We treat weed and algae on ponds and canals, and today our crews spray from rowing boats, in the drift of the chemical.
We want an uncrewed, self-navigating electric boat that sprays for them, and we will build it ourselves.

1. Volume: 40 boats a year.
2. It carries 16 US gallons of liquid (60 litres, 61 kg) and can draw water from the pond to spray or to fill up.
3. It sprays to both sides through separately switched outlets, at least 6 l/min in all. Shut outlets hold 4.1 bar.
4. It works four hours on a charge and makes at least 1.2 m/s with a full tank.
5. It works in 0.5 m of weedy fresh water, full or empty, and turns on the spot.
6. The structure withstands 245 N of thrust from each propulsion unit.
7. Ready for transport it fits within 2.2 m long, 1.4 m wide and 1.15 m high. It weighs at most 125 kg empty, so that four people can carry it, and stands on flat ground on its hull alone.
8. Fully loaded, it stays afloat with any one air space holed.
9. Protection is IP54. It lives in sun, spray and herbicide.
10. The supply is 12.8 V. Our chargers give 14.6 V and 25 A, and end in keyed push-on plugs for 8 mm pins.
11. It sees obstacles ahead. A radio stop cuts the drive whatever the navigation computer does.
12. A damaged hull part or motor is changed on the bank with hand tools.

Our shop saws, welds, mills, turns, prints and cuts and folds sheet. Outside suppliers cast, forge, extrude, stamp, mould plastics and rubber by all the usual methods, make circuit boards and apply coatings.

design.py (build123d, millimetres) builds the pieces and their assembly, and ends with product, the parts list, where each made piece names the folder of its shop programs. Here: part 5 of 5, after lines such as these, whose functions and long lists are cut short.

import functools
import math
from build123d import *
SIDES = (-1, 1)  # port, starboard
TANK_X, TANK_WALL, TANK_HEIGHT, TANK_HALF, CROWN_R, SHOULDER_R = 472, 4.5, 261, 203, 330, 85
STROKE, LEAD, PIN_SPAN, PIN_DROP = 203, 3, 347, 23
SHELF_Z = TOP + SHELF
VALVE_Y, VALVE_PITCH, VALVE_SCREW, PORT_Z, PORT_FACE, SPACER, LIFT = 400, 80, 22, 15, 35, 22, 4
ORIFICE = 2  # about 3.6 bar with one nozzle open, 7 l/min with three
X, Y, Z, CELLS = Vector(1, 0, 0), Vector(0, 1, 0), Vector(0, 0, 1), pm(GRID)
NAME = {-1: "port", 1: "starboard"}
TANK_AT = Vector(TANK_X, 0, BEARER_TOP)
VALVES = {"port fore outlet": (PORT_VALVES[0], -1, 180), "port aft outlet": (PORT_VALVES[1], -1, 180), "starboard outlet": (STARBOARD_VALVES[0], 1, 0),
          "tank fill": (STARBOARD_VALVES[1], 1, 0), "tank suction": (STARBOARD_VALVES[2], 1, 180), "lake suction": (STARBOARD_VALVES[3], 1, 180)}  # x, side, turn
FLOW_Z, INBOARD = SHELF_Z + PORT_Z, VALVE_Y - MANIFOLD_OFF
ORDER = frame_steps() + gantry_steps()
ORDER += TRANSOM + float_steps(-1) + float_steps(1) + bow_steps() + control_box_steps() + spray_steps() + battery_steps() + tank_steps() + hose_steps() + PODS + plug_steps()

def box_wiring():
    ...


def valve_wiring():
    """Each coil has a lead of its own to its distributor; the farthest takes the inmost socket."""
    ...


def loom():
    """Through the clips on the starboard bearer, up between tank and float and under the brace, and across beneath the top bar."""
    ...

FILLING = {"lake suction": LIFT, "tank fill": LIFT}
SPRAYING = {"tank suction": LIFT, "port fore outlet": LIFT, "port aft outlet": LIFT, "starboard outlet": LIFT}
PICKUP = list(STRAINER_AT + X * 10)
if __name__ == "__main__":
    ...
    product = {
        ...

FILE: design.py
        "couples": [{"follows": "lift screw", "drive": "lift", "ratio": 360 / LEAD, "between": ["Actuator screw-1", "Actuator rod-1"], "unit": True}],  # the spur stage and the potentiometer's reduction are inside the gearbox
        "springs": [{"copy": f"Valve spring-{k + 1}", "from": [f"{name} plunger", [x, s * VALVE_Y, SHELF_Z + 47]], "to": ["frame", [x, s * VALVE_Y, SHELF_Z + 62 + LIFT]]} for k, (name, (x, s, _)) in enumerate(VALVES.items())],
        "drives": [
            {"joint": "lift", "by": ["Actuator barrel-1", "Actuator rod-1"], "rated": 2000, "peak": 2400, "speed": 10, "brake": True},  # held by its self-locking screw
            *[{"joint": f"{NAME[s]} propeller", "by": [f"Magnet-{2 * k + 1}", f"Armature-{k + 1}"], "rated": 3.6, "peak": 4.4, "speed": 7400} for k, s in enumerate(SIDES)],  # 0.075 N m an amp, at 50 and 60 A; at 60 A and 1230 rpm the propeller takes the peak and gives 220 N
            {"joint": "pump", "by": ["Pump motor-1", "Pump rotor-1"], "rated": 0.27, "peak": 0.6, "speed": 14400},
            *[{"joint": name, "by": [f"Valve body-{k + 1}", f"Valve plunger-{k + 1}"], "rated": 8, "peak": 10, "speed": 60} for k, name in enumerate(VALVES)],  # against 1 N on the pilot hole and 3 N of spring
        ],
        "tools": [{"on": "Tank-1", "at": list(TANK_AT + Z * (TANK_HEIGHT / 2)), "payload_kg": 61}],
        "carries": [{"on": ["Tank-1"], "newtons": 600}],
        # Battery, 12.8 V 100 Ah, 150 A: the 150 A fuse sits on its plus post; 25 mm2 to the isolator, which cuts everything, and back through the shunt, by which the autopilot counts the charge.
        # Charging, 14.6 V 25 A: the charger's leads end in a red and a black keyed push-on plug for 8 mm pins. The two receptacles feed
        #   the isolator's battery side on 6 mm2, through a diode that keeps them dead without a charger, and a 30 A fuse.
        # Drive rail, 12.8 V 142 A at most, behind the contactor: two 60 A motor controllers (two single cores of 10 mm2 to each pod: through a twin gland, a braid, its XT90 plug and its tube to the brushes),
        #   and the driver board's supply socket (4 mm2, 25 A fuse at the source).
        # Stop: the stop receiver has a radio link of its own, and its contacts lie in series with the contactor's coil, so that it cuts the drive rail whatever the processors do.
        # Driver board: pump 8 A, 18 A at stall (current measured, 15 A fuse, 2 x 2.5 mm2, two poles a core on the T-coded socket), lift motor 8 A (10 A fuse, 2 x 1.5 mm2) and its potentiometer
        #   (3 cores; both on the L-coded socket), six valve coils of 0.9 A (7.5 A fuse; 3 cores to the port distributor and 5 to the starboard one on the B-coded sockets, and from there a plug
        #   for each coil), contactor coil 0.3 A, level sender (3 cores and its capillary; its plug passes the split gland).
        # Logic rail, 12.8 V 2 A, from the isolator through a 3 A fuse at the source: the board's 5 V regulator, the stop receiver, and the 5 V 5 A converter for autopilot, radio,
        #   satellite receiver, shunt, and on the A-coded sockets camera and lidar.
        # The autopilot gives the motor controllers their pulses and the driver board its orders, on a 3.3 V port that the board buffers (3 cores in a five-way plug, which fits no other socket); the radio takes the camera and both whips.
        # The level ends a fill at 60 l and spraying at an empty tank. It also sets the lift: up when the tank is full and the stern deep, lower as it empties. The motors stand still while it rises.
        # From 15 l on thrust is held to half, and it always takes 3 s to rise, so that its moment stays under what the floats right.
        "cables": box_wiring() + valve_wiring() + loom(),
        "order": ORDER,
        "show": [{"move": {"main switch": 90}, "seconds": 0.5}, {"move": FILLING, "seconds": 0.3}, {"move": {"pump": 1440}, "seconds": 0.8, "steady": True},
                 {"move": {**dict.fromkeys(FILLING, 0), **SPRAYING}, "seconds": 0.3},
                 {"move": {"port propeller": 2160, "starboard propeller": 2160, "pump": 4320, "lift": STROKE}, "seconds": 2.2, "steady": True},
                 {"move": {"port propeller": 2880, "starboard propeller": 1440, **dict.fromkeys(SPRAYING, 0)}, "seconds": 1, "steady": True}, {"move": {"lift": 0}, "seconds": 1.4}],
        "spec": {
            "grams": 109000,
            "size": [1981, 1270, None], "volts": 12.8, "ip": 54, "run_hours": 4,
            "loads": [{"on": f"Pod nose-{k}", "newtons": 245, "way": [-1, 0, 0]} for k in (1, 2)],
            "flows": [{"of": "water", "bar": 4.1, "in": PICKUP, "out": [x, s * (VALVE_Y + PORT_FACE - 3), FLOW_Z], "open": {"tank suction": LIFT, name: LIFT}, "shut": {"tank suction": LIFT, name: 0}, "bore": ORIFICE}
                      for name, (x, s, _) in list(VALVES.items())[:3]],
        },
    }
